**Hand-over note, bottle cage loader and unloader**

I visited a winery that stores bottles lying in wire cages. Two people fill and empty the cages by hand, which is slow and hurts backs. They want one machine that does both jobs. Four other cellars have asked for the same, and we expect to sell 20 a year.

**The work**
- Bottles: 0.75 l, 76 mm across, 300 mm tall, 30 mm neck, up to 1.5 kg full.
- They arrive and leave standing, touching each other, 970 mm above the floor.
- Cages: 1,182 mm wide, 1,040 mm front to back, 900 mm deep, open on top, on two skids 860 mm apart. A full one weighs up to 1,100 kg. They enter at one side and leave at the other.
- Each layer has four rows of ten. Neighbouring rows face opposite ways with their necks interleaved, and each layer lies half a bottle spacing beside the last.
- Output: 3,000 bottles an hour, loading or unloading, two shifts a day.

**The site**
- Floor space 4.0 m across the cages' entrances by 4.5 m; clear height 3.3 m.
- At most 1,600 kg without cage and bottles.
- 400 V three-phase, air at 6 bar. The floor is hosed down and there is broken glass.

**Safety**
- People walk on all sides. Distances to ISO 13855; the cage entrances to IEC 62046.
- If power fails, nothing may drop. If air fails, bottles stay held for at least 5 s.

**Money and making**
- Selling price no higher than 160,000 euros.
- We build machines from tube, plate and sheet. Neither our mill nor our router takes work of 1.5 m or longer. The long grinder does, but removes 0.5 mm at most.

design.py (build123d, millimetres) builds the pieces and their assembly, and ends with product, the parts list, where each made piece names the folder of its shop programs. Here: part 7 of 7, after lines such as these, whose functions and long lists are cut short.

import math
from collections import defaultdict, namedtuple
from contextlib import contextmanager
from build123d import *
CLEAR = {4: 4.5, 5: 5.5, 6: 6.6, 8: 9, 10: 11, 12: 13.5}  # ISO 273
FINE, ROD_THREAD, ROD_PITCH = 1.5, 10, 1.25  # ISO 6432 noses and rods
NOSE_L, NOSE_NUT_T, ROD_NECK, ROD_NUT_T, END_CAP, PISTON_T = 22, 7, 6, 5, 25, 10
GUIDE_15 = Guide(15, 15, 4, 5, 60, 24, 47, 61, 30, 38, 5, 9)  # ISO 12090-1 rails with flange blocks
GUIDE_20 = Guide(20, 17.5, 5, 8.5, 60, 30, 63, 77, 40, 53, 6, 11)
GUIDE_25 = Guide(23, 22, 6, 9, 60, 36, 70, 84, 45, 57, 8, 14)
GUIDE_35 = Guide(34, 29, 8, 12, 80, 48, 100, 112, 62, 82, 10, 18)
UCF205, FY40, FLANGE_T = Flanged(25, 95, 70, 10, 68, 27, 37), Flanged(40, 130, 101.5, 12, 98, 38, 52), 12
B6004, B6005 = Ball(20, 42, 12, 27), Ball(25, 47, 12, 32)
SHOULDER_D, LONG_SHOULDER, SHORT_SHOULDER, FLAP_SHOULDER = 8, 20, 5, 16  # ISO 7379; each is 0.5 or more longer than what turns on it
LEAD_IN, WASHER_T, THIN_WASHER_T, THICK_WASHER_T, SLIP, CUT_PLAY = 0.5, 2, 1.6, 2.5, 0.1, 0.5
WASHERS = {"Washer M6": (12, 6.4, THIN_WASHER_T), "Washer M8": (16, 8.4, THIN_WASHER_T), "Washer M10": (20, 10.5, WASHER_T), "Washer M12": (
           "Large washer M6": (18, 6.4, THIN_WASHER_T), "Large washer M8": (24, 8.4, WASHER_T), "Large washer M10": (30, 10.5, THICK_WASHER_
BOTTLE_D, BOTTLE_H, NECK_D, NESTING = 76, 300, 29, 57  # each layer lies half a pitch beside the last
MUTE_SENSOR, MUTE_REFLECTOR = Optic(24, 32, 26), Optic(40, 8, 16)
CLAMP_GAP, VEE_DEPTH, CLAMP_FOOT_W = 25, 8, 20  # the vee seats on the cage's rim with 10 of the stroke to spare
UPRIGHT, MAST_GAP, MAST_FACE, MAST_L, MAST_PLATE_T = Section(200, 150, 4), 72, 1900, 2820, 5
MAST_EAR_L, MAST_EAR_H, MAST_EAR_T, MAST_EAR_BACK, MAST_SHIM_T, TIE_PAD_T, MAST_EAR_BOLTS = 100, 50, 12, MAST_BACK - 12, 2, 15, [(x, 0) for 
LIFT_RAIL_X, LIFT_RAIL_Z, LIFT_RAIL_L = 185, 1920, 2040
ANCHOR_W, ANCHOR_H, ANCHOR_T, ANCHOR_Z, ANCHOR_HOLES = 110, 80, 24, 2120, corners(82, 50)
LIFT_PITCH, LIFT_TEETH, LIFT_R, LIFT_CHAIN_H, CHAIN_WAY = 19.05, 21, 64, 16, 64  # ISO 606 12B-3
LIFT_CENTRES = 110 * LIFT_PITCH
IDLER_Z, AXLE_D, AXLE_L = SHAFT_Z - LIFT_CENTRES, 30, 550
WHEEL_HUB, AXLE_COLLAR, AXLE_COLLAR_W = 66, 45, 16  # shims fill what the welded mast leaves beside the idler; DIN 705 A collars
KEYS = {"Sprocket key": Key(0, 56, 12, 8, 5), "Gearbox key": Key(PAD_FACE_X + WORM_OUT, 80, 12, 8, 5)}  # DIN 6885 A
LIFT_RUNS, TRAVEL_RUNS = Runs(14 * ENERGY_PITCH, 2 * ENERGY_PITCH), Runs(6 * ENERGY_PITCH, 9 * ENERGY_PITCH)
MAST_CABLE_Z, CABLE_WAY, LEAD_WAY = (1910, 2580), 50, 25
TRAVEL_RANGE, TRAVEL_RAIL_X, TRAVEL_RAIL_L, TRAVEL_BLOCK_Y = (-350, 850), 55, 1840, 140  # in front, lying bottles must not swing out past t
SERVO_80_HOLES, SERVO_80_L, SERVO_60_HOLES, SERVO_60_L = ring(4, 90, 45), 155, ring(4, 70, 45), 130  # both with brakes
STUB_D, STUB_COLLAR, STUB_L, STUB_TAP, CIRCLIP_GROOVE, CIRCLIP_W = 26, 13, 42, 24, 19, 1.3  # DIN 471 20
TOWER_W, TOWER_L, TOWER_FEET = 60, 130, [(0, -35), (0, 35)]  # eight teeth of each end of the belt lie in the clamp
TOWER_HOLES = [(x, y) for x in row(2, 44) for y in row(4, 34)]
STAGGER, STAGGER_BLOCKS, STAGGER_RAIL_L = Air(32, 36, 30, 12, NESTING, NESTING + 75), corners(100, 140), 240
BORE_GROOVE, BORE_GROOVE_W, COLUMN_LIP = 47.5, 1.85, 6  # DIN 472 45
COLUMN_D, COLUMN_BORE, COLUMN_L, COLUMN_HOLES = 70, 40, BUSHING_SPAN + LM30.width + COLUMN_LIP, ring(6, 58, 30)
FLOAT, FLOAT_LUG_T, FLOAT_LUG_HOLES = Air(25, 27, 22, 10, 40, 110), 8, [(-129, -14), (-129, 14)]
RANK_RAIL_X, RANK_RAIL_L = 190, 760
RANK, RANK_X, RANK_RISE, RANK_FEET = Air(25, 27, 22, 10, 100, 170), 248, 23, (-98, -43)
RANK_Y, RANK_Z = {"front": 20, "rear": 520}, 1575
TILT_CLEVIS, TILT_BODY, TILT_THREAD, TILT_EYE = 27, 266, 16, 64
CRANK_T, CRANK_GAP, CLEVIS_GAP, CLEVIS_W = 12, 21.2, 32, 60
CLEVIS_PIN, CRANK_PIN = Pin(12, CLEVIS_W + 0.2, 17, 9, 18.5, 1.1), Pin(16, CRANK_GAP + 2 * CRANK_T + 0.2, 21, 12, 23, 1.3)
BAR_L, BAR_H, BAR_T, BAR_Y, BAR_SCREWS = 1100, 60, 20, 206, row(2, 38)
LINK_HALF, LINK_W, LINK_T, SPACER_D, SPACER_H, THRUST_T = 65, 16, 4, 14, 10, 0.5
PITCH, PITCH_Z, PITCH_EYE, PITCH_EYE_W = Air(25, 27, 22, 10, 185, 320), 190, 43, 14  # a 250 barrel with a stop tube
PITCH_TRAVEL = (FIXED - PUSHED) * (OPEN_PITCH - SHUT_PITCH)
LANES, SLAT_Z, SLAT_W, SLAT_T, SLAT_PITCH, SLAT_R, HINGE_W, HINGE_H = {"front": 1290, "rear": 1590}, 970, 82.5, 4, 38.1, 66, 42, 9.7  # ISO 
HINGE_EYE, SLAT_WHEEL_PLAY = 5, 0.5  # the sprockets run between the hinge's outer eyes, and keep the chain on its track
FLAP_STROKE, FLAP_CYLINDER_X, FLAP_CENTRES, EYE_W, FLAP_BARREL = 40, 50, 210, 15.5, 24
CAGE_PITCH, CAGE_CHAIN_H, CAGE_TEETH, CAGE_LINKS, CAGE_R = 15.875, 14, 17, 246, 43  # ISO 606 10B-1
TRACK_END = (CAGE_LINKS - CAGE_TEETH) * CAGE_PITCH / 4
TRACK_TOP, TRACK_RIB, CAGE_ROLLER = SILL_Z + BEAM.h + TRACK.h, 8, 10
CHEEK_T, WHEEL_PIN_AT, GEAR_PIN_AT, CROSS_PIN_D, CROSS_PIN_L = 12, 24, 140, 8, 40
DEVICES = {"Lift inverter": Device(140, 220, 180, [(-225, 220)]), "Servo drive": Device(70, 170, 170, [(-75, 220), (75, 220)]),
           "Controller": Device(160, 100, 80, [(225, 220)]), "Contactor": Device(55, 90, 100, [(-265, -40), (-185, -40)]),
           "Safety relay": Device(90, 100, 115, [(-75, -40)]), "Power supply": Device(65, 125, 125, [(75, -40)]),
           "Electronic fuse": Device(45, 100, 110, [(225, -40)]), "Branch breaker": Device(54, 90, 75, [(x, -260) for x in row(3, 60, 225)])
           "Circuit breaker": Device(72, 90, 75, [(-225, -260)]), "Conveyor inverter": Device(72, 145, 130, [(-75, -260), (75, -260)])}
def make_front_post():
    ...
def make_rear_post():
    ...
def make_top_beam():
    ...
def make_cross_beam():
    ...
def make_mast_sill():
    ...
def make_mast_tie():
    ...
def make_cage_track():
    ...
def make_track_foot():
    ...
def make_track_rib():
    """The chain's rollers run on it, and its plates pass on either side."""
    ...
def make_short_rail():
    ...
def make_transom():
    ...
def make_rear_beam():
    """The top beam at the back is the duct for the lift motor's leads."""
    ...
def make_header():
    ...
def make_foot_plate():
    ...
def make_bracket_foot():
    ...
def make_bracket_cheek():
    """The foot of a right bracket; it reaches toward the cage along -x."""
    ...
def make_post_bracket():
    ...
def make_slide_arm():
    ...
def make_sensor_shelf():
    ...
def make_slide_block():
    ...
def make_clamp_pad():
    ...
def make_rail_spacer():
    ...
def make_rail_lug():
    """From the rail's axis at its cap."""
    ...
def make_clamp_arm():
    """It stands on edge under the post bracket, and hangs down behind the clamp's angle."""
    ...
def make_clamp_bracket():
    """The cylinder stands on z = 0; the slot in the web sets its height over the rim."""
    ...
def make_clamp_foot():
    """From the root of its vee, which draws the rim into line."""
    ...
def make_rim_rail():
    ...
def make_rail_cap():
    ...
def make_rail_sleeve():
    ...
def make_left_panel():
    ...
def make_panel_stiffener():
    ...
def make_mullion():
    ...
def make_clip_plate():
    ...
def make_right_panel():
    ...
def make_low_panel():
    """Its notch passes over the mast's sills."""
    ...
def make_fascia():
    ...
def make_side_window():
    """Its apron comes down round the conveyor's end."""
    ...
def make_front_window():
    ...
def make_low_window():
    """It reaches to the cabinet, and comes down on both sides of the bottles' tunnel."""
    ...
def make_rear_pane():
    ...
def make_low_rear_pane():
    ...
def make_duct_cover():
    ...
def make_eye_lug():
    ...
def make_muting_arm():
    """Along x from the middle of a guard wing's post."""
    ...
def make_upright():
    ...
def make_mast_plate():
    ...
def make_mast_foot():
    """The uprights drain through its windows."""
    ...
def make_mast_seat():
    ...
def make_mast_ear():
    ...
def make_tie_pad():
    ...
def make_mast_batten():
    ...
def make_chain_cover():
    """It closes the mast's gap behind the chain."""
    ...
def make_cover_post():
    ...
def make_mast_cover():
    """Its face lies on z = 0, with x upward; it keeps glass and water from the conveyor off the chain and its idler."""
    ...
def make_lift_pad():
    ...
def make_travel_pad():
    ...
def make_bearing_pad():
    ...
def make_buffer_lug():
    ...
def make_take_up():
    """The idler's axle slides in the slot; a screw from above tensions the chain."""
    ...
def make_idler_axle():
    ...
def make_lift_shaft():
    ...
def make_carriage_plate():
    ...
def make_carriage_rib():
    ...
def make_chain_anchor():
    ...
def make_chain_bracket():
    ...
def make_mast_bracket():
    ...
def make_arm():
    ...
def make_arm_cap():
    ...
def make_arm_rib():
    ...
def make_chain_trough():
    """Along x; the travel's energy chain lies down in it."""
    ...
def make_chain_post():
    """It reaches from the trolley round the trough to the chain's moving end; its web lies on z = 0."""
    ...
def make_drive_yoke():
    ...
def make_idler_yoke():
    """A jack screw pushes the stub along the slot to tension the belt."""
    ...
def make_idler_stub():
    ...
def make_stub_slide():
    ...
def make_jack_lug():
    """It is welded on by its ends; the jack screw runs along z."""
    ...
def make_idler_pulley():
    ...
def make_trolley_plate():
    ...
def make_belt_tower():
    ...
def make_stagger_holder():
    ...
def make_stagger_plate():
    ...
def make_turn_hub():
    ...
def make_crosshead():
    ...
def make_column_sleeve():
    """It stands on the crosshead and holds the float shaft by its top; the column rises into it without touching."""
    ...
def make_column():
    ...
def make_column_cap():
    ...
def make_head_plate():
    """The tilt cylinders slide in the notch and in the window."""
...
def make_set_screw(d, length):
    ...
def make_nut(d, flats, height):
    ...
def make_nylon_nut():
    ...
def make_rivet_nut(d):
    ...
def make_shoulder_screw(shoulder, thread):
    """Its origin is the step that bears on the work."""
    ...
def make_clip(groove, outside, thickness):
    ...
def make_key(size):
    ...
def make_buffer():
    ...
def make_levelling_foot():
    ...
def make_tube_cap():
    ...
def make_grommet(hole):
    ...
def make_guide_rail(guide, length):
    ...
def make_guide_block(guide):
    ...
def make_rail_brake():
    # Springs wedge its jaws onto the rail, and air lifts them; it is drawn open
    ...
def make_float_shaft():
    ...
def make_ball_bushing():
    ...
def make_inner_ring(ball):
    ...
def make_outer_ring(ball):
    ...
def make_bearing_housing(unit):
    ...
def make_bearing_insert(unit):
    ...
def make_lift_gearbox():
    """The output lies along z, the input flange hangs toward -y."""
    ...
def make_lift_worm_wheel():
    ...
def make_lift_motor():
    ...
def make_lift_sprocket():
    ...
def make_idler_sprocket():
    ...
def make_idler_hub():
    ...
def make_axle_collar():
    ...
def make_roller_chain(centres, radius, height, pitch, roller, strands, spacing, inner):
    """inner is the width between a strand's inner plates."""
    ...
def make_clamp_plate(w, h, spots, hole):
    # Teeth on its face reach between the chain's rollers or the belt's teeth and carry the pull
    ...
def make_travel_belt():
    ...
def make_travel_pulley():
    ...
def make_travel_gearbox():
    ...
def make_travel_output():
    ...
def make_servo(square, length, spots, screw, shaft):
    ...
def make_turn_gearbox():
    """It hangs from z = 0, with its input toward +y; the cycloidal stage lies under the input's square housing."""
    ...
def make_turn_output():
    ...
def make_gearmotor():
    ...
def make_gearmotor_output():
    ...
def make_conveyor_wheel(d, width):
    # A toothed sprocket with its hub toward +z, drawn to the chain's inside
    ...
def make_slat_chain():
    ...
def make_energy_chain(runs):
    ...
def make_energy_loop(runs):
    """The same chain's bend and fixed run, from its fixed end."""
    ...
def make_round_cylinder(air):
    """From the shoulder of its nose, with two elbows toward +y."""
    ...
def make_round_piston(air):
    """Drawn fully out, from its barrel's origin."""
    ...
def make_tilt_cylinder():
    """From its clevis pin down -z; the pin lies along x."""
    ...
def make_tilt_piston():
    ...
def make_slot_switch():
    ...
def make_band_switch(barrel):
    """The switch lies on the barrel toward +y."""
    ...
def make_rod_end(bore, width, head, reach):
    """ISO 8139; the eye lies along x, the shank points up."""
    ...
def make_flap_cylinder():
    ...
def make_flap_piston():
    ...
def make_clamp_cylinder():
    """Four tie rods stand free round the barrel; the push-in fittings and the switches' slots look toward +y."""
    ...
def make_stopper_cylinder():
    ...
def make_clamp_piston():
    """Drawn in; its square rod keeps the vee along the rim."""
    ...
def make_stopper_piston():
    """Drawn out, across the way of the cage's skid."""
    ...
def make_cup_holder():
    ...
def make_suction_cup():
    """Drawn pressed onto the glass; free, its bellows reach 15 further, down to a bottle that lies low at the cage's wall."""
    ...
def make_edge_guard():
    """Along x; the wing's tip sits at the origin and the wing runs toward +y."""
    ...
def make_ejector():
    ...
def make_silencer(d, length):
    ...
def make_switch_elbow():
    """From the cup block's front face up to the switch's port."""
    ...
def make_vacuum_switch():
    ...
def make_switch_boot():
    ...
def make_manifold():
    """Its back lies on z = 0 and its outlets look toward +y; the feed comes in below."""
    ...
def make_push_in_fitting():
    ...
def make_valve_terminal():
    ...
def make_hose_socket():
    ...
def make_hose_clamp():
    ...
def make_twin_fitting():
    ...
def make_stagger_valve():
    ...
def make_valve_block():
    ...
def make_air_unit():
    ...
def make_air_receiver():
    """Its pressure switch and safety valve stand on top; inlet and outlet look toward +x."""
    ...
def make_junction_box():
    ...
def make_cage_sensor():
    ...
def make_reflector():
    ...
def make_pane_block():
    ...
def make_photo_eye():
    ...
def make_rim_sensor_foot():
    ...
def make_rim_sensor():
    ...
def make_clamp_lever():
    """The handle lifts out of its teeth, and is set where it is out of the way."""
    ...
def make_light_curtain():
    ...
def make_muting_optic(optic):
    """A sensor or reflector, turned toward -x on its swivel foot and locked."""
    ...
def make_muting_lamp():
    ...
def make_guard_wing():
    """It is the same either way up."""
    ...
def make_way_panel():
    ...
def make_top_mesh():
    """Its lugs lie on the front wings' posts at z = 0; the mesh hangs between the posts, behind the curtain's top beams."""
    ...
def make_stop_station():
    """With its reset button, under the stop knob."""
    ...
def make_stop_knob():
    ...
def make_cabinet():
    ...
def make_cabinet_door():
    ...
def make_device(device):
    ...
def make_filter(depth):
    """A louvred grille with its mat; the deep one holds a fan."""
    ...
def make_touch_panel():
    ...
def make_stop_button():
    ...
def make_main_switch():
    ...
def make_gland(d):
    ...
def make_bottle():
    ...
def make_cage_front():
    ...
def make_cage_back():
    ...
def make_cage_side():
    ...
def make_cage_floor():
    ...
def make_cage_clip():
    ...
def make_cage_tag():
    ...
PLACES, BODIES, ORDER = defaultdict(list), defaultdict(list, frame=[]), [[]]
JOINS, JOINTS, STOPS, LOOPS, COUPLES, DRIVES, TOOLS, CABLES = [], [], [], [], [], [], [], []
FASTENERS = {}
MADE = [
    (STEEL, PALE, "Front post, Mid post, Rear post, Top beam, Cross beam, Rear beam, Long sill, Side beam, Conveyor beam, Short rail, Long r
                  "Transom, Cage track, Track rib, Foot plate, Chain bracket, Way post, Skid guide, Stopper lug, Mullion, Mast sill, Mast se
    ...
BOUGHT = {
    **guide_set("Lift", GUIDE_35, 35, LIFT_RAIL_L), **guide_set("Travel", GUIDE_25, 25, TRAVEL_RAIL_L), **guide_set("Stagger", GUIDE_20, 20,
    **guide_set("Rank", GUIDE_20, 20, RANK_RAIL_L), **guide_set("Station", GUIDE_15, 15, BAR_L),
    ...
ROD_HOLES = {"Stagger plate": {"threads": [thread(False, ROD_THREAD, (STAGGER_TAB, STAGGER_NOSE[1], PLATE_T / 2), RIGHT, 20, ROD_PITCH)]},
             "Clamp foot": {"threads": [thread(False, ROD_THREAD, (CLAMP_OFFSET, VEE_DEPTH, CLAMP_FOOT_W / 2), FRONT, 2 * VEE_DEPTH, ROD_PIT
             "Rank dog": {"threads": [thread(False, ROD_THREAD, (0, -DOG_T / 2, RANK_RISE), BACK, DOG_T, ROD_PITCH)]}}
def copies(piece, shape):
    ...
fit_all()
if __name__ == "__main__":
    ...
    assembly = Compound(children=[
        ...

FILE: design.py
        *copies("Short rail", make_short_rail()),  # Short rail
        *copies("Front post", make_front_post()),  # Front post
        *copies("Rear post", make_rear_post()),  # Rear post
        *copies("Top beam", make_top_beam()),  # Top beam
        *copies("Foot plate", make_foot_plate()),  # Foot plate
        *copies("Post bracket", make_post_bracket()),  # Post bracket
        *copies("Bracket foot", make_bracket_foot()),  # Bracket foot
        *copies("Bracket cheek", make_bracket_cheek()),  # Bracket cheek
        *copies("Slide arm", make_slide_arm()),  # Slide arm
        *copies("Sensor shelf", make_sensor_shelf()),  # Sensor shelf
        *copies("Slide block", make_slide_block()),  # Slide block
        *copies("Clamp pad", make_clamp_pad()),  # Clamp pad
        *copies("Rail spacer", make_rail_spacer()),  # Rail spacer
        *copies("Rail lug", make_rail_lug()),  # Rail lug
        *copies("Clamp arm", make_clamp_arm()),  # Clamp arm
        *copies("Clamp bracket", make_clamp_bracket()),  # Clamp bracket
        *copies("Rim rail", make_rim_rail()),  # Rim rail
        *copies("Rail cap", make_rail_cap()),  # Rail cap
        *copies("Rail sleeve", make_rail_sleeve()),  # Rail sleeve
        *copies("Mullion", make_mullion()),  # Mullion
        *copies("Cross beam", make_cross_beam()),  # Cross beam
        *copies("Mast tie", make_mast_tie()),  # Mast tie
        *copies("Rear beam", make_rear_beam()),  # Rear beam
        *copies("Header", make_header()),  # Header
        *copies("Transom", make_transom()),  # Transom
        *copies("Mast plate", make_mast_plate()),  # Mast plate
        *copies("Mast sill", make_mast_sill()),  # Mast sill
        *copies("Mast seat", make_mast_seat()),  # Mast seat
        *copies("Mast foot", make_mast_foot()),  # Mast foot
        *copies("Mast ear", make_mast_ear()),  # Mast ear
        *copies("Tie pad", make_tie_pad()),  # Tie pad
        *copies("Mast batten", make_mast_batten()),  # Mast batten
        *copies("Cover post", make_cover_post()),  # Cover post
        *copies("Mast cover", make_mast_cover()),  # Mast cover
        *copies("Chain cover", make_chain_cover()),  # Chain cover
        *copies("Mast shim", washer(36, CLEAR[10], MAST_SHIM_T)),  # Mast shim
        *copies("Upright", make_upright()),  # Upright
        *copies("Lift pad", make_lift_pad()),  # Lift pad
        *copies("Bearing pad", make_bearing_pad()),  # Bearing pad
        *copies("Take up", make_take_up()),  # Take up
        *copies("Buffer lug", make_buffer_lug()),  # Buffer lug
        *copies("Cage track", make_cage_track()),  # Cage track
        *copies("Track rib", make_track_rib()),  # Track rib
        *copies("Track foot", make_track_foot()),  # Track foot
        *copies("Bearing cheek", make_bearing_cheek()),  # Bearing cheek
        *copies("Idle cheek", make_idle_cheek()),  # Idle cheek
        *copies("Slat drive cheek", make_slat_drive_cheek()),  # Slat drive cheek
        *copies("Slat idle cheek", make_slat_idle_cheek()),  # Slat idle cheek
        *copies("Nut strip", make_nut_strip()),  # Nut strip
        *copies("Slot cover", make_slot_cover()),  # Slot cover
        *copies("Skid guide", make_skid_guide()),  # Skid guide
        *copies("Stopper lug", make_stopper_lug()),  # Stopper lug
        *copies("Drive cover", make_drive_cover()),  # Drive cover

        *copies("Idle cover", make_idle_cover()),  # Idle cover
        *copies("Bottle tunnel", make_bottle_tunnel()),  # Bottle tunnel
        *copies("Lock nut M16", make_nut(16, 24, 8)),  # Lock nut M16
        *copies("Levelling foot", make_levelling_foot()),  # Levelling foot
        *copies("Tube cap", make_tube_cap()),  # Tube cap
        *copies("Lift rail", make_guide_rail(GUIDE_35, LIFT_RAIL_L)),  # Lift rail
        *copies("Lift block", make_guide_block(GUIDE_35)),  # Lift block
        *copies("Rail brake", make_rail_brake()),  # Rail brake
        *copies("Lift limit switch", make_photo_eye()),  # Lift limit switch
        *copies("Buffer", make_buffer()),  # Buffer
        *copies("Lift sprocket", make_lift_sprocket()),  # Lift sprocket
        *copies("Lift shaft", make_lift_shaft()),  # Lift shaft
        *copies("Sprocket key", make_key(KEYS["Sprocket key"])),  # Sprocket key
        *copies("Gearbox key", make_key(KEYS["Gearbox key"])),  # Gearbox key
        *copies("Bearing housing 40", make_bearing_housing(FY40)),  # Bearing housing 40
        *copies("Bearing insert 40", make_bearing_insert(FY40)),  # Bearing insert 40
        *copies("Lift gearbox", make_lift_gearbox()),  # Lift gearbox
        *copies("Lift worm wheel", make_lift_worm_wheel()),  # Lift worm wheel
        *copies("Lift motor", make_lift_motor()),  # Lift motor
        *copies("Idler hub", make_idler_hub()),  # Idler hub
        *copies("Idler sprocket", make_idler_sprocket()),  # Idler sprocket
        *copies("Idler axle", make_idler_axle()),  # Idler axle
        *copies("Idler shim", washer(56, AXLE_D + 2 * SLIP, (MAST_GAP - WHEEL_HUB) / 2)),  # Idler shim
        *copies("Axle collar", make_axle_collar()),  # Axle collar
        *copies("Lock nut M8", make_nut(8, 13, 4)),  # Lock nut M8
        *copies("Lift chain", make_roller_chain(LIFT_CENTRES, LIFT_R, LIFT_CHAIN_H, LIFT_PITCH, 12, 3, 19.5, 11.7)),  # Lift chain
        *copies("Chain clamp", make_clamp_plate(ANCHOR_W, ANCHOR_H, ANCHOR_HOLES, 8)),  # Chain clamp
        *copies("Carriage plate", make_carriage_plate()),  # Carriage plate
        *copies("Carriage rib", make_carriage_rib()),  # Carriage rib
        *copies("Chain anchor", make_chain_anchor()),  # Chain anchor
        *copies("Chain bracket", make_chain_bracket()),  # Chain bracket
        *copies("Arm", make_arm()),  # Arm
        *copies("Arm cap", make_arm_cap()),  # Arm cap
        *copies("Arm rib", make_arm_rib()),  # Arm rib
        *copies("Travel pad", make_travel_pad()),  # Travel pad
        *copies("Idler yoke", make_idler_yoke()),  # Idler yoke
        *copies("Drive yoke", make_drive_yoke()),  # Drive yoke
        *copies("Large grommet", make_grommet(CABLE_WAY)),  # Large grommet
        *copies("Energy chain", make_energy_chain(LIFT_RUNS)),  # Energy chain
        *copies("Energy loop", make_energy_loop(LIFT_RUNS)),  # Energy loop
        *copies("Mast bracket", make_mast_bracket()),  # Mast bracket
        *copies("Travel energy chain", make_energy_chain(TRAVEL_RUNS)),  # Travel energy chain
        *copies("Travel energy loop", make_energy_loop(TRAVEL_RUNS)),  # Travel energy loop
        *copies("Chain trough", make_chain_trough()),  # Chain trough
        *copies("Chain post", make_chain_post()),  # Chain post
        *copies("Stagger valve", make_stagger_valve()),  # Stagger valve
        *copies("Rivet nut M6", make_rivet_nut(6)),  # Rivet nut M6
        *copies("Rivet nut M8", make_rivet_nut(8)),  # Rivet nut M8
        *copies("Low panel", make_low_panel()),  # Low panel
        *copies("Cage idle shaft", make_cage_idle_shaft()),  # Cage idle shaft
        *copies("Cage sprocket", make_conveyor_wheel(2 * CAGE_R - CAGE_CHAIN_H, 20)),  # Cage sprocket
        *copies("Spring pin", washer(CROSS_PIN_D, 5, CROSS_PIN_L)),  # Spring pin
        *copies("Bearing housing 25", make_bearing_housing(UCF205)),  # Bearing housing 25
        *copies("Bearing insert 25", make_bearing_insert(UCF205)),  # Bearing insert 25
        *copies("Cage drive shaft", make_cage_drive_shaft()),  # Cage drive shaft
        *copies("Cage gearmotor", make_gearmotor()),  # Cage gearmotor
        *copies("Cage gearmotor output", make_gearmotor_output()),  # Cage gearmotor output
        *copies("Cage chain", make_roller_chain(2 * TRACK_END, CAGE_R, CAGE_CHAIN_H, CAGE_PITCH, CAGE_ROLLER, 1, 13.6, 9.6)),  # Cage chain
        *copies("Conveyor front", make_conveyor_front()),  # Conveyor front
        *copies("Flap lug", make_flap_lug()),  # Flap lug
        *copies("Lane spacer", make_lane_spacer()),  # Lane spacer
        *copies("Return bar", make_return_bar()),  # Return bar
        *copies("Bed rail", make_bed_rail()),  # Bed rail
        *copies("Conveyor back", make_conveyor_back()),  # Conveyor back
        *copies("Stop lug", make_stop_lug()),  # Stop lug
        *copies("Wear strip", make_wear_strip()),  # Wear strip
        *copies("Stop rod", make_stop_rod()),  # Stop rod
        *copies("Photo eye", make_photo_eye()),  # Photo eye
        *copies("Flap shaft", make_flap_shaft()),  # Flap shaft
        *copies("Flap crank", make_flap_crank()),  # Flap crank
        *copies("Flap arm", make_flap_arm()),  # Flap arm
        *copies("Flap collar", make_flap_collar()),  # Flap collar
        *copies("Flap strip", make_flap_strip()),  # Flap strip
        *copies("Flap bearing", make_flap_bearing()),  # Flap bearing
        *copies("Large washer M6", washer(*WASHERS["Large washer M6"])),  # Large washer M6
        *copies("Large washer M8", washer(*WASHERS["Large washer M8"])),  # Large washer M8
        *copies("Large washer M10", washer(*WASHERS["Large washer M10"])),  # Large washer M10
        *copies("Washer M12", washer(*WASHERS["Washer M12"])),  # Washer M12
        *copies("Flap cylinder", make_flap_cylinder()),  # Flap cylinder
        *copies("Flap piston", make_flap_piston()),  # Flap piston
        *copies("Flap end switch", make_band_switch(FLAP_BARREL)),  # Flap end switch
        *copies("Long shoulder screw", make_shoulder_screw(LONG_SHOULDER, 11)),  # Long shoulder screw
        *copies("Flap shoulder screw", make_shoulder_screw(FLAP_SHOULDER, 11)),  # Flap shoulder screw
        *copies("Air panel", make_air_panel()),  # Air panel
        *copies("Slat idle shaft", make_slat_idle_shaft()),  # Slat idle shaft
        *copies("Slat sprocket", make_conveyor_wheel(2 * SLAT_R, HINGE_W - 2 * HINGE_EYE - SLAT_WHEEL_PLAY)),  # Slat sprocket
        *copies("Slat drive shaft", make_slat_drive_shaft()),  # Slat drive shaft
        *copies("Slat gearmotor", make_gearmotor()),  # Slat gearmotor
        *copies("Slat gearmotor output", make_gearmotor_output()),  # Slat gearmotor output
        *copies("Slat chain", make_slat_chain()),  # Slat chain
        *copies("Junction box", make_junction_box()),  # Junction box
        *copies("Valve block", make_valve_block()),  # Valve block
        *copies("Air unit", make_air_unit()),  # Air unit
        *copies("Air receiver", make_air_receiver()),  # Air receiver
        *copies("Travel rail", make_guide_rail(GUIDE_25, TRAVEL_RAIL_L)),  # Travel rail
        *copies("Travel block", make_guide_block(GUIDE_25)),  # Travel block
        *copies("Travel gearbox", make_travel_gearbox()),  # Travel gearbox
        *copies("Travel output", make_travel_output()),  # Travel output
        *copies("Travel pulley", make_travel_pulley()),  # Travel pulley
        *copies("Travel motor", make_servo(80, SERVO_80_L, SERVO_80_HOLES, 6, 19)),  # Travel motor
        *copies("Idler pulley", make_idler_pulley()),  # Idler pulley
        *copies("Idler inner ring", make_inner_ring(B6004)),  # Idler inner ring
        *copies("Idler outer ring", make_outer_ring(B6004)),  # Idler outer ring
        *copies("Idler stub", make_idler_stub()),  # Idler stub
        *copies("Stub slide", make_stub_slide()),  # Stub slide
        *copies("Jack lug", make_jack_lug()),  # Jack lug
        *copies("Idler circlip", make_clip(CIRCLIP_GROOVE, 26, 1.2)),  # Idler circlip
        *copies("Travel belt", make_travel_belt()),  # Travel belt
        *copies("Trolley plate", make_trolley_plate()),  # Trolley plate
        *copies("Belt tower", make_belt_tower()),  # Belt tower
        *copies("Stagger holder", make_stagger_holder()),  # Stagger holder
        *copies("Stagger rail", make_guide_rail(GUIDE_20, STAGGER_RAIL_L)),  # Stagger rail
        *copies("Stagger block", make_guide_block(GUIDE_20)),  # Stagger block
        *copies("Belt clamp", make_clamp_plate(TOWER_W, TOWER_L, TOWER_HOLES, CLEAR[6])),  # Belt clamp
        *copies("Stagger cylinder", make_round_cylinder(STAGGER)),  # Stagger cylinder
        *copies("Stagger piston", make_round_piston(STAGGER)),  # Stagger piston
        *copies("Stagger end switch", make_band_switch(STAGGER.barrel - 1)),  # Stagger end switch
        *copies("Nose nut M30", make_nut(30, 36, NOSE_NUT_T)),  # Nose nut M30
        *copies("Rod nut M10", make_nut(ROD_THREAD, 16, ROD_NUT_T)),  # Rod nut M10
        *copies("Stagger plate", make_stagger_plate()),  # Stagger plate
        *copies("Turn gearbox", make_turn_gearbox()),  # Turn gearbox
        *copies("Turn output", make_turn_output()),  # Turn output
        *copies("Turn motor", make_servo(60, SERVO_60_L, SERVO_60_HOLES, 5, 14)),  # Turn motor
        *copies("Turn hub", make_turn_hub()),  # Turn hub
        *copies("Crosshead", make_crosshead()),  # Crosshead
        *copies("Column sleeve", make_column_sleeve()),  # Column sleeve
        *copies("Washer M8", washer(*WASHERS["Washer M8"])),  # Washer M8
        *copies("Washer M6", washer(*WASHERS["Washer M6"])),  # Washer M6
        *copies("Column", make_column()),  # Column
        *copies("Float shaft", make_float_shaft()),  # Float shaft
        *copies("Ball bushing", make_ball_bushing()),  # Ball bushing
        *copies("Column circlip", make_clip(COLUMN_BORE, BORE_GROOVE, 1.75)),  # Column circlip
        *copies("Hose clamp", make_hose_clamp()),  # Hose clamp
        *copies("Column cap", make_column_cap()),  # Column cap
        *copies("Float cylinder", make_round_cylinder(FLOAT)),  # Float cylinder
        *copies("Float piston", make_round_piston(FLOAT)),  # Float piston
        *copies("Nose nut M22", make_nut(22, 27, NOSE_NUT_T)),  # Nose nut M22
        *copies("Head plate", make_head_plate()),  # Head plate
        *copies("Float lug", make_float_lug()),  # Float lug
        *copies("Rank rail", make_guide_rail(GUIDE_20, RANK_RAIL_L)),  # Rank rail
        *copies("Rank holder", make_rank_holder()),  # Rank holder
        *copies("Valve terminal", make_valve_terminal()),  # Valve terminal
        *copies("Valve silencer", make_silencer(20, 34)),  # Valve silencer
        *copies("Hose socket", make_hose_socket()),  # Hose socket
        *copies("Twin fitting", make_twin_fitting()),  # Twin fitting
        *copies("Rank block", make_guide_block(GUIDE_20)),  # Rank block
        *copies("Frame beam", make_frame_beam()),  # Frame beam
        *copies("Tilt gallows", make_tilt_gallows()),  # Tilt gallows
        *copies("Rank dog", make_rank_dog()),  # Rank dog
        *copies("Frame leg", make_frame_leg()),  # Frame leg
        *copies("Frame tie", make_frame_tie()),  # Frame tie
        *copies("Pivot inner ring", make_inner_ring(B6005)),  # Pivot inner ring
        *copies("Pivot outer ring", make_outer_ring(B6005)),  # Pivot outer ring
        *copies("Manifold", make_manifold()),  # Manifold
        *copies("Push in fitting", make_push_in_fitting()),  # Push in fitting
        *copies("Tilt cylinder", make_tilt_cylinder()),  # Tilt cylinder
        *copies("Tilt piston", make_tilt_piston()),  # Tilt piston
        *copies("Slot switch", make_slot_switch()),  # Slot switch
        *copies("Rod nut M16", make_nut(TILT_THREAD, 24, 8)),  # Rod nut M16
        *copies("Tilt rod end", make_rod_end(TILT_THREAD, CRANK_GAP - 0.2, 42, TILT_EYE)),  # Tilt rod end
        *copies("Clevis pin", make_clevis_pin()),  # Clevis pin
        *copies("Clevis pin clip", make_clip(CLEVIS_PIN.groove, CLEVIS_PIN.clip, CLEVIS_PIN.clip_t)),  # Clevis pin clip
        *copies("Gripper bar", make_gripper_bar()),  # Gripper bar
        *copies("Station rail", make_guide_rail(GUIDE_15, BAR_L)),  # Station rail
        *copies("Pivot arm", make_pivot_arm()),  # Pivot arm
        *copies("Station plate", make_station_plate()),  # Station plate
        *copies("Cup block", make_cup_block()),  # Cup block
        *copies("Station block", make_guide_block(GUIDE_15)),  # Station block
        *copies("Cup holder", make_cup_holder()),  # Cup holder
        *copies("Suction cup", make_suction_cup()),  # Suction cup
        *copies("Wing", make_wing()),  # Wing
        *copies("Edge guard", make_edge_guard()),  # Edge guard
        *copies("Switch elbow", make_switch_elbow()),  # Switch elbow
        *copies("Vacuum switch", make_vacuum_switch()),  # Vacuum switch
        *copies("Switch boot", make_switch_boot()),  # Switch boot
        *copies("Ejector", make_ejector()),  # Ejector
        *copies("Silencer", make_silencer(16, 28)),  # Silencer
        *copies("Tong spacer", make_tong_spacer()),  # Tong spacer
        *copies("Fixing lug", make_fixing_lug()),  # Fixing lug
        *copies("Push lug", make_push_lug()),  # Push lug
        *copies("Push post", make_push_post()),  # Push post
        *copies("Lower end link", make_lower_end_link()),  # Lower end link
        *copies("Lower link", make_lower_link()),  # Lower link
        *copies("Upper end link", make_upper_end_link()),  # Upper end link
        *copies("Upper link", make_upper_link()),  # Upper link
        *copies("Lock nut M6", make_nylon_nut()),  # Lock nut M6
        *copies("Short shoulder screw", make_shoulder_screw(SHORT_SHOULDER, 11)),  # Short shoulder screw
        *copies("Thrust washer", washer(SPACER_D, SHOULDER_D + 2 * SLIP, THRUST_T)),  # Thrust washer
        *copies("Lock nut M5", make_nut(5, 8, 2.5)),  # Lock nut M5
        *copies("Left crank", make_left_crank()),  # Left crank
        *copies("Right crank", make_right_crank()),  # Right crank
        *copies("Pitch cylinder", make_round_cylinder(PITCH)),  # Pitch cylinder
        *copies("Pitch piston", make_round_piston(PITCH)),  # Pitch piston
        *copies("Pitch end switch", make_band_switch(PITCH.barrel - 1)),  # Pitch end switch
        *copies("Pitch rod end", make_rod_end(ROD_THREAD, PITCH_EYE_W, 28, PITCH_EYE)),  # Pitch rod end
        *copies("Washer M10", washer(*WASHERS["Washer M10"])),  # Washer M10
        *copies("Pivot ring", make_pivot_ring()),  # Pivot ring
        *copies("Tilt pivot", make_tilt_pivot()),  # Tilt pivot
        *copies("Crank pin", make_crank_pin()),  # Crank pin
        *copies("Crank pin clip", make_clip(CRANK_PIN.groove, CRANK_PIN.clip, CRANK_PIN.clip_t)),  # Crank pin clip
        *copies("Rank cylinder", make_round_cylinder(RANK)),  # Rank cylinder
        *copies("Rank piston", make_round_piston(RANK)),  # Rank piston
        *copies("Rank end switch", make_band_switch(RANK.barrel - 1)),  # Rank end switch
        *copies("Clamp cylinder", make_clamp_cylinder()),  # Clamp cylinder
        *copies("Clamp piston", make_clamp_piston()),  # Clamp piston
        *copies("Clamp foot", make_clamp_foot()),  # Clamp foot
        *copies("Stopper cylinder", make_stopper_cylinder()),  # Stopper cylinder
        *copies("Stopper piston", make_stopper_piston()),  # Stopper piston
        *copies("Rim sensor", make_rim_sensor()),  # Rim sensor
        *copies("Rim sensor foot", make_rim_sensor_foot()),  # Rim sensor foot
        *copies("Clamp lever", make_clamp_lever()),  # Clamp lever
        *copies("Rivet nut M4", make_rivet_nut(4)),  # Rivet nut M4
        *copies("Cage sensor", make_cage_sensor()),  # Cage sensor
        *copies("Reflector", make_reflector()),  # Reflector
        *copies("Clip plate", make_clip_plate()),  # Clip plate
        *copies("Pane block", make_pane_block()),  # Pane block
        *copies("Panel stiffener", make_panel_stiffener()),  # Panel stiffener
        *copies("Eye lug", make_eye_lug()),  # Eye lug
        *copies("Rivet nut M5", make_rivet_nut(5)),  # Rivet nut M5
        *copies("Duct cover", make_duct_cover()),  # Duct cover
        *copies("Light curtain", make_light_curtain()),  # Light curtain
        *copies("Guard wing", make_guard_wing()),  # Guard wing
        *copies("Muting arm", make_muting_arm()),  # Muting arm
        *copies("Muting sensor", make_muting_optic(MUTE_SENSOR)),  # Muting sensor
        *copies("Muting reflector", make_muting_optic(MUTE_REFLECTOR)),  # Muting reflector
        *copies("Muting lamp", make_muting_lamp()),  # Muting lamp
        *copies("Way panel", make_way_panel()),  # Way panel
        *copies("Top mesh", make_top_mesh()),  # Top mesh
        *copies("Stop station", make_stop_station()),  # Stop station
        *copies("Stop knob", make_stop_knob()),  # Stop knob
        *copies("Grommet", make_grommet(LEAD_WAY)),  # Grommet
        *copies("Left panel", make_left_panel()),  # Left panel
        *copies("Fascia", make_fascia()),  # Fascia
        *copies("Side window", make_side_window()),  # Side window
        *copies("Right panel", make_right_panel()),  # Right panel
        *copies("Front window", make_front_window()),  # Front window
        *copies("Low window", make_low_window()),  # Low window
        *copies("Rear pane", make_rear_pane()),  # Rear pane
        *copies("Low rear pane", make_low_rear_pane()),  # Low rear pane
        *copies("Cabinet", make_cabinet()),  # Cabinet
        *copies("Gland M25", make_gland(25)),  # Gland M25
        *copies("Gland M12", make_gland(12)),  # Gland M12
        *copies("Chassis plate", make_chassis_plate()),  # Chassis plate
        *copies("Lift inverter", make_device(DEVICES["Lift inverter"])),  # Lift inverter
        *copies("Servo drive", make_device(DEVICES["Servo drive"])),  # Servo drive
        *copies("Controller", make_device(DEVICES["Controller"])),  # Controller
        *copies("Contactor", make_device(DEVICES["Contactor"])),  # Contactor
        *copies("Safety relay", make_device(DEVICES["Safety relay"])),  # Safety relay
        *copies("Power supply", make_device(DEVICES["Power supply"])),  # Power supply
        *copies("Circuit breaker", make_device(DEVICES["Circuit breaker"])),  # Circuit breaker
        *copies("Branch breaker", make_device(DEVICES["Branch breaker"])),  # Branch breaker
        *copies("Electronic fuse", make_device(DEVICES["Electronic fuse"])),  # Electronic fuse
        *copies("Conveyor inverter", make_device(DEVICES["Conveyor inverter"])),  # Conveyor inverter
        *copies("Cabinet door", make_cabinet_door()),  # Cabinet door
        *copies("Filter fan", make_filter(50)),  # Filter fan
        *copies("Outlet filter", make_filter(12)),  # Outlet filter
        *copies("Touch panel", make_touch_panel()),  # Touch panel
        *copies("Stop button", make_stop_button()),  # Stop button
        *copies("Main switch", make_main_switch()),  # Main switch
        *copies("Bottle", make_bottle()),  # Bottle
        *copies("Cage floor", make_cage_floor()),  # Cage floor
        *copies("Cage front", make_cage_front()),  # Cage front
        *copies("Cage back", make_cage_back()),  # Cage back
        *copies("Cage side", make_cage_side()),  # Cage side
        *copies("Cage tag", make_cage_tag()),  # Cage tag
        *copies("Cage clip", make_cage_clip()),  # Cage clip
        *copies("Button screw M4x10", make_button_screw(4, 10)),  # Button screw M4x10
        *copies("Button screw M4x12", make_button_screw(4, 12)),  # Button screw M4x12
        *copies("Button screw M4x16", make_button_screw(4, 16)),  # Button screw M4x16
        *copies("Button screw M4x20", make_button_screw(4, 20)),  # Button screw M4x20
        *copies("Button screw M5x12", make_button_screw(5, 12)),  # Button screw M5x12
        *copies("Button screw M5x16", make_button_screw(5, 16)),  # Button screw M5x16
        *copies("Button screw M6x10", make_button_screw(6, 10)),  # Button screw M6x10
        *copies("Button screw M6x12", make_button_screw(6, 12)),  # Button screw M6x12
        *copies("Button screw M6x16", make_button_screw(6, 16)),  # Button screw M6x16
        *copies("Button screw M6x20", make_button_screw(6, 20)),  # Button screw M6x20
        *copies("Button screw M6x25", make_button_screw(6, 25)),  # Button screw M6x25
        *copies("Button screw M8x16", make_button_screw(8, 16)),  # Button screw M8x16
        *copies("Button screw M8x20", make_button_screw(8, 20)),  # Button screw M8x20
        *copies("Cap screw M4x20", make_cap_screw(4, 20)),  # Cap screw M4x20
        *copies("Cap screw M5x16", make_cap_screw(5, 16)),  # Cap screw M5x16
        *copies("Cap screw M5x20", make_cap_screw(5, 20)),  # Cap screw M5x20
        *copies("Cap screw M5x25", make_cap_screw(5, 25)),  # Cap screw M5x25
        *copies("Cap screw M5x30", make_cap_screw(5, 30)),  # Cap screw M5x30
        *copies("Cap screw M6x16", make_cap_screw(6, 16)),  # Cap screw M6x16
        *copies("Cap screw M6x20", make_cap_screw(6, 20)),  # Cap screw M6x20
        *copies("Cap screw M6x25", make_cap_screw(6, 25)),  # Cap screw M6x25
        *copies("Cap screw M6x30", make_cap_screw(6, 30)),  # Cap screw M6x30
        *copies("Cap screw M6x50", make_cap_screw(6, 50)),  # Cap screw M6x50
        *copies("Cap screw M6x80", make_cap_screw(6, 80)),  # Cap screw M6x80
        *copies("Cap screw M6x90", make_cap_screw(6, 90)),  # Cap screw M6x90
        *copies("Cap screw M8x20", make_cap_screw(8, 20)),  # Cap screw M8x20
        *copies("Cap screw M8x25", make_cap_screw(8, 25)),  # Cap screw M8x25
        *copies("Cap screw M8x30", make_cap_screw(8, 30)),  # Cap screw M8x30
        *copies("Cap screw M8x35", make_cap_screw(8, 35)),  # Cap screw M8x35
        *copies("Cap screw M8x65", make_cap_screw(8, 65)),  # Cap screw M8x65
        *copies("Hex bolt M5x20", make_hex_bolt(5, 20)),  # Hex bolt M5x20
        *copies("Hex bolt M6x12", make_hex_bolt(6, 12)),  # Hex bolt M6x12
        *copies("Hex bolt M6x20", make_hex_bolt(6, 20)),  # Hex bolt M6x20
        *copies("Hex bolt M6x30", make_hex_bolt(6, 30)),  # Hex bolt M6x30
        *copies("Hex bolt M8x25", make_hex_bolt(8, 25)),  # Hex bolt M8x25
        *copies("Hex bolt M8x60", make_hex_bolt(8, 60)),  # Hex bolt M8x60
        *copies("Hex bolt M8x80", make_hex_bolt(8, 80)),  # Hex bolt M8x80
        *copies("Hex bolt M10x25", make_hex_bolt(10, 25)),  # Hex bolt M10x25
        *copies("Hex bolt M10x30", make_hex_bolt(10, 30)),  # Hex bolt M10x30
        *copies("Hex bolt M10x35", make_hex_bolt(10, 35)),  # Hex bolt M10x35
        *copies("Hex bolt M12x25", make_hex_bolt(12, 25)),  # Hex bolt M12x25
        *copies("Hex bolt M12x30", make_hex_bolt(12, 30)),  # Hex bolt M12x30
        *copies("Hex bolt M12x35", make_hex_bolt(12, 35)),  # Hex bolt M12x35
        *copies("Set screw M6x6", make_set_screw(6, 6)),  # Set screw M6x6
        *copies("Set screw M8x8", make_set_screw(8, 8)),  # Set screw M8x8
        *copies("Set screw M8x10", make_set_screw(8, 10)),  # Set screw M8x10
        *copies("Set screw M8x16", make_set_screw(8, 16)),  # Set screw M8x16
        *copies("Set screw M8x20", make_set_screw(8, 20)),  # Set screw M8x20

        *copies("Set screw M8x50", make_set_screw(8, 50)),  # Set screw M8x50
        *copies("Sunk screw M4x12", make_sunk_screw(4, 12)),  # Sunk screw M4x12
        *copies("Sunk screw M5x20", make_sunk_screw(5, 20)),  # Sunk screw M5x20
        *copies("Sunk screw M5x40", make_sunk_screw(5, 40)),  # Sunk screw M5x40
        *copies("Sunk screw M6x20", make_sunk_screw(6, 20)),  # Sunk screw M6x20
        *copies("Sunk screw M6x25", make_sunk_screw(6, 25)),  # Sunk screw M6x25
        *copies("Sunk screw M6x35", make_sunk_screw(6, 35)),  # Sunk screw M6x35
        *copies("Sunk screw M8x35", make_sunk_screw(8, 35)),  # Sunk screw M8x35
        *copies("Sunk screw M10x25", make_sunk_screw(10, 25)),  # Sunk screw M10x25
    ])

    def both(axis, value):
        return {f"{rank} {axis}": value for rank in RANK_Y}

    product = {
        "name": "Bottle cage loader and unloader",
        "yearly": 20,
        "pieces": {**{name: {"folder": name.lower().replace(" ", "_"), "material": material, "finish": finish, **ROD_HOLES.get(name, {})}
                      for material, finish, names in MADE for name in names.split(", ")}, **BOUGHT, **FASTENERS},
        "bodies": BODIES,
        "joins": JOINS,
        "joints": JOINTS,
        "stops": STOPS,
        "loops": LOOPS,
        "couples": COUPLES,
        "drives": DRIVES,
        "tools": TOOLS,
        # 400 V three-phase, 20 A: mains lead 5 x 2.5 mm2 > main switch > circuit breaker (with the earth terminal) > two contactors in series > lift inverter,
        # and a 6 A branch breaker each for the servo drives and the conveyor inverters; the third, ahead of the contactors, feeds the power supply.
        # 24 V, 10 A: power supply > electronic fuse, 4 A a channel at most > controller, safety relay, fieldbus cable, junction box, and filter fan, 0.3 A.
        # Air, 6 bar: filter regulator > check valve and receiver > holding air for ejectors and float; > safety exhaust valve > moving air for cylinders and rail brakes.
        # Both stop buttons, the reset button and three pairs of light curtains > safety relay. It tells the controller, which brakes the motors, and vents the
        # moving air; after 0.3 s it drops the five drives' safe torque off and both contactors, whose mirror contacts it reads. The three motor brakes and the
        # rail brakes close by their springs, the check valves lock the tilts, and the holding air keeps the bottles on the cups.
        # Muting, IEC 62046: four muting sensors and two muting lamps, 50 mA each: safety relay, a lead each. The front curtain is never muted. The relay mutes the
        # curtain of a cage way only if both its beams are cut within 0.5 s and before the curtain; that ends when either beam clears, or after 15 s.
        # The controller gives only an enable while the cage chains run, and has no wire to any curtain.
        # If the air fails, the receiver feeds the ejectors for 8 s, and its pressure switch has the controller set the bottles down first.
        # Earth: a wire each from the earth terminal to the studs of cabinet and door and to the frame.
        # Lift motor, 8 A and 13 A peak: lift inverter, 4 x 2.5 mm2 in the first conduit; brake and encoder: second conduit; thermistor: the thin lead.
        # The lift's ramps are set to 1.5 m/s2, so that the tilts keep the bottles level: 67 N m x 1.15 against 79.
        # Its full speed is set to 0.4 m/s, so that it stops in 0.27 s.
        # Travel motor, 5 A peak, and turn motor, 3 A peak, with encoders and brakes: a servo drive and a hybrid cable each, through the energy chains.
        # Stagger valve with its 2 end switches, and valve terminal, 2 A: controller, fieldbus and 24 V cable. The terminal reads 15 inputs: 12 end switches
        # of tilts, pitches and ranks, the float's eye, and each rank's ten vacuum switches in series.
        # Valve block, the end switches of flaps, clamp and stoppers, pressure switch, rim sensor and the eyes of rows, cage and header: controller, through the junction box.
        # Cage sensor and the lift's two limit switches: controller, a lead each. Safety exhaust valve: safety relay.
        "cables": CABLES,
        "order": ORDER[0],
        "show": [
            {"move": {"rim clamp": CLAMP_GAP, "stagger": -NESTING}, "seconds": 0.6},
            {"move": {"lift": -1030}, "seconds": 3.0},
            {"move": {"lift": 0}, "seconds": 3.0},
            {"move": {**both("pitch", PITCH_TRAVEL), **both("tilt", 90), "stagger": 0}, "seconds": 1.5},
            {"move": {**both("rank", RANK.stroke), "travel": 748}, "seconds": 1.0},
            {"move": {"lift": -90, **both("flap", 90)}, "seconds": 0.6},
            {"move": {"lift": 0, **both("flap", 0)}, "seconds": 0.6},
            {"move": {"travel": -142, "turn": 180}, "seconds": 2.0},
        ],
        "spec": {"grams": 1200000, "volts": 400},
    }
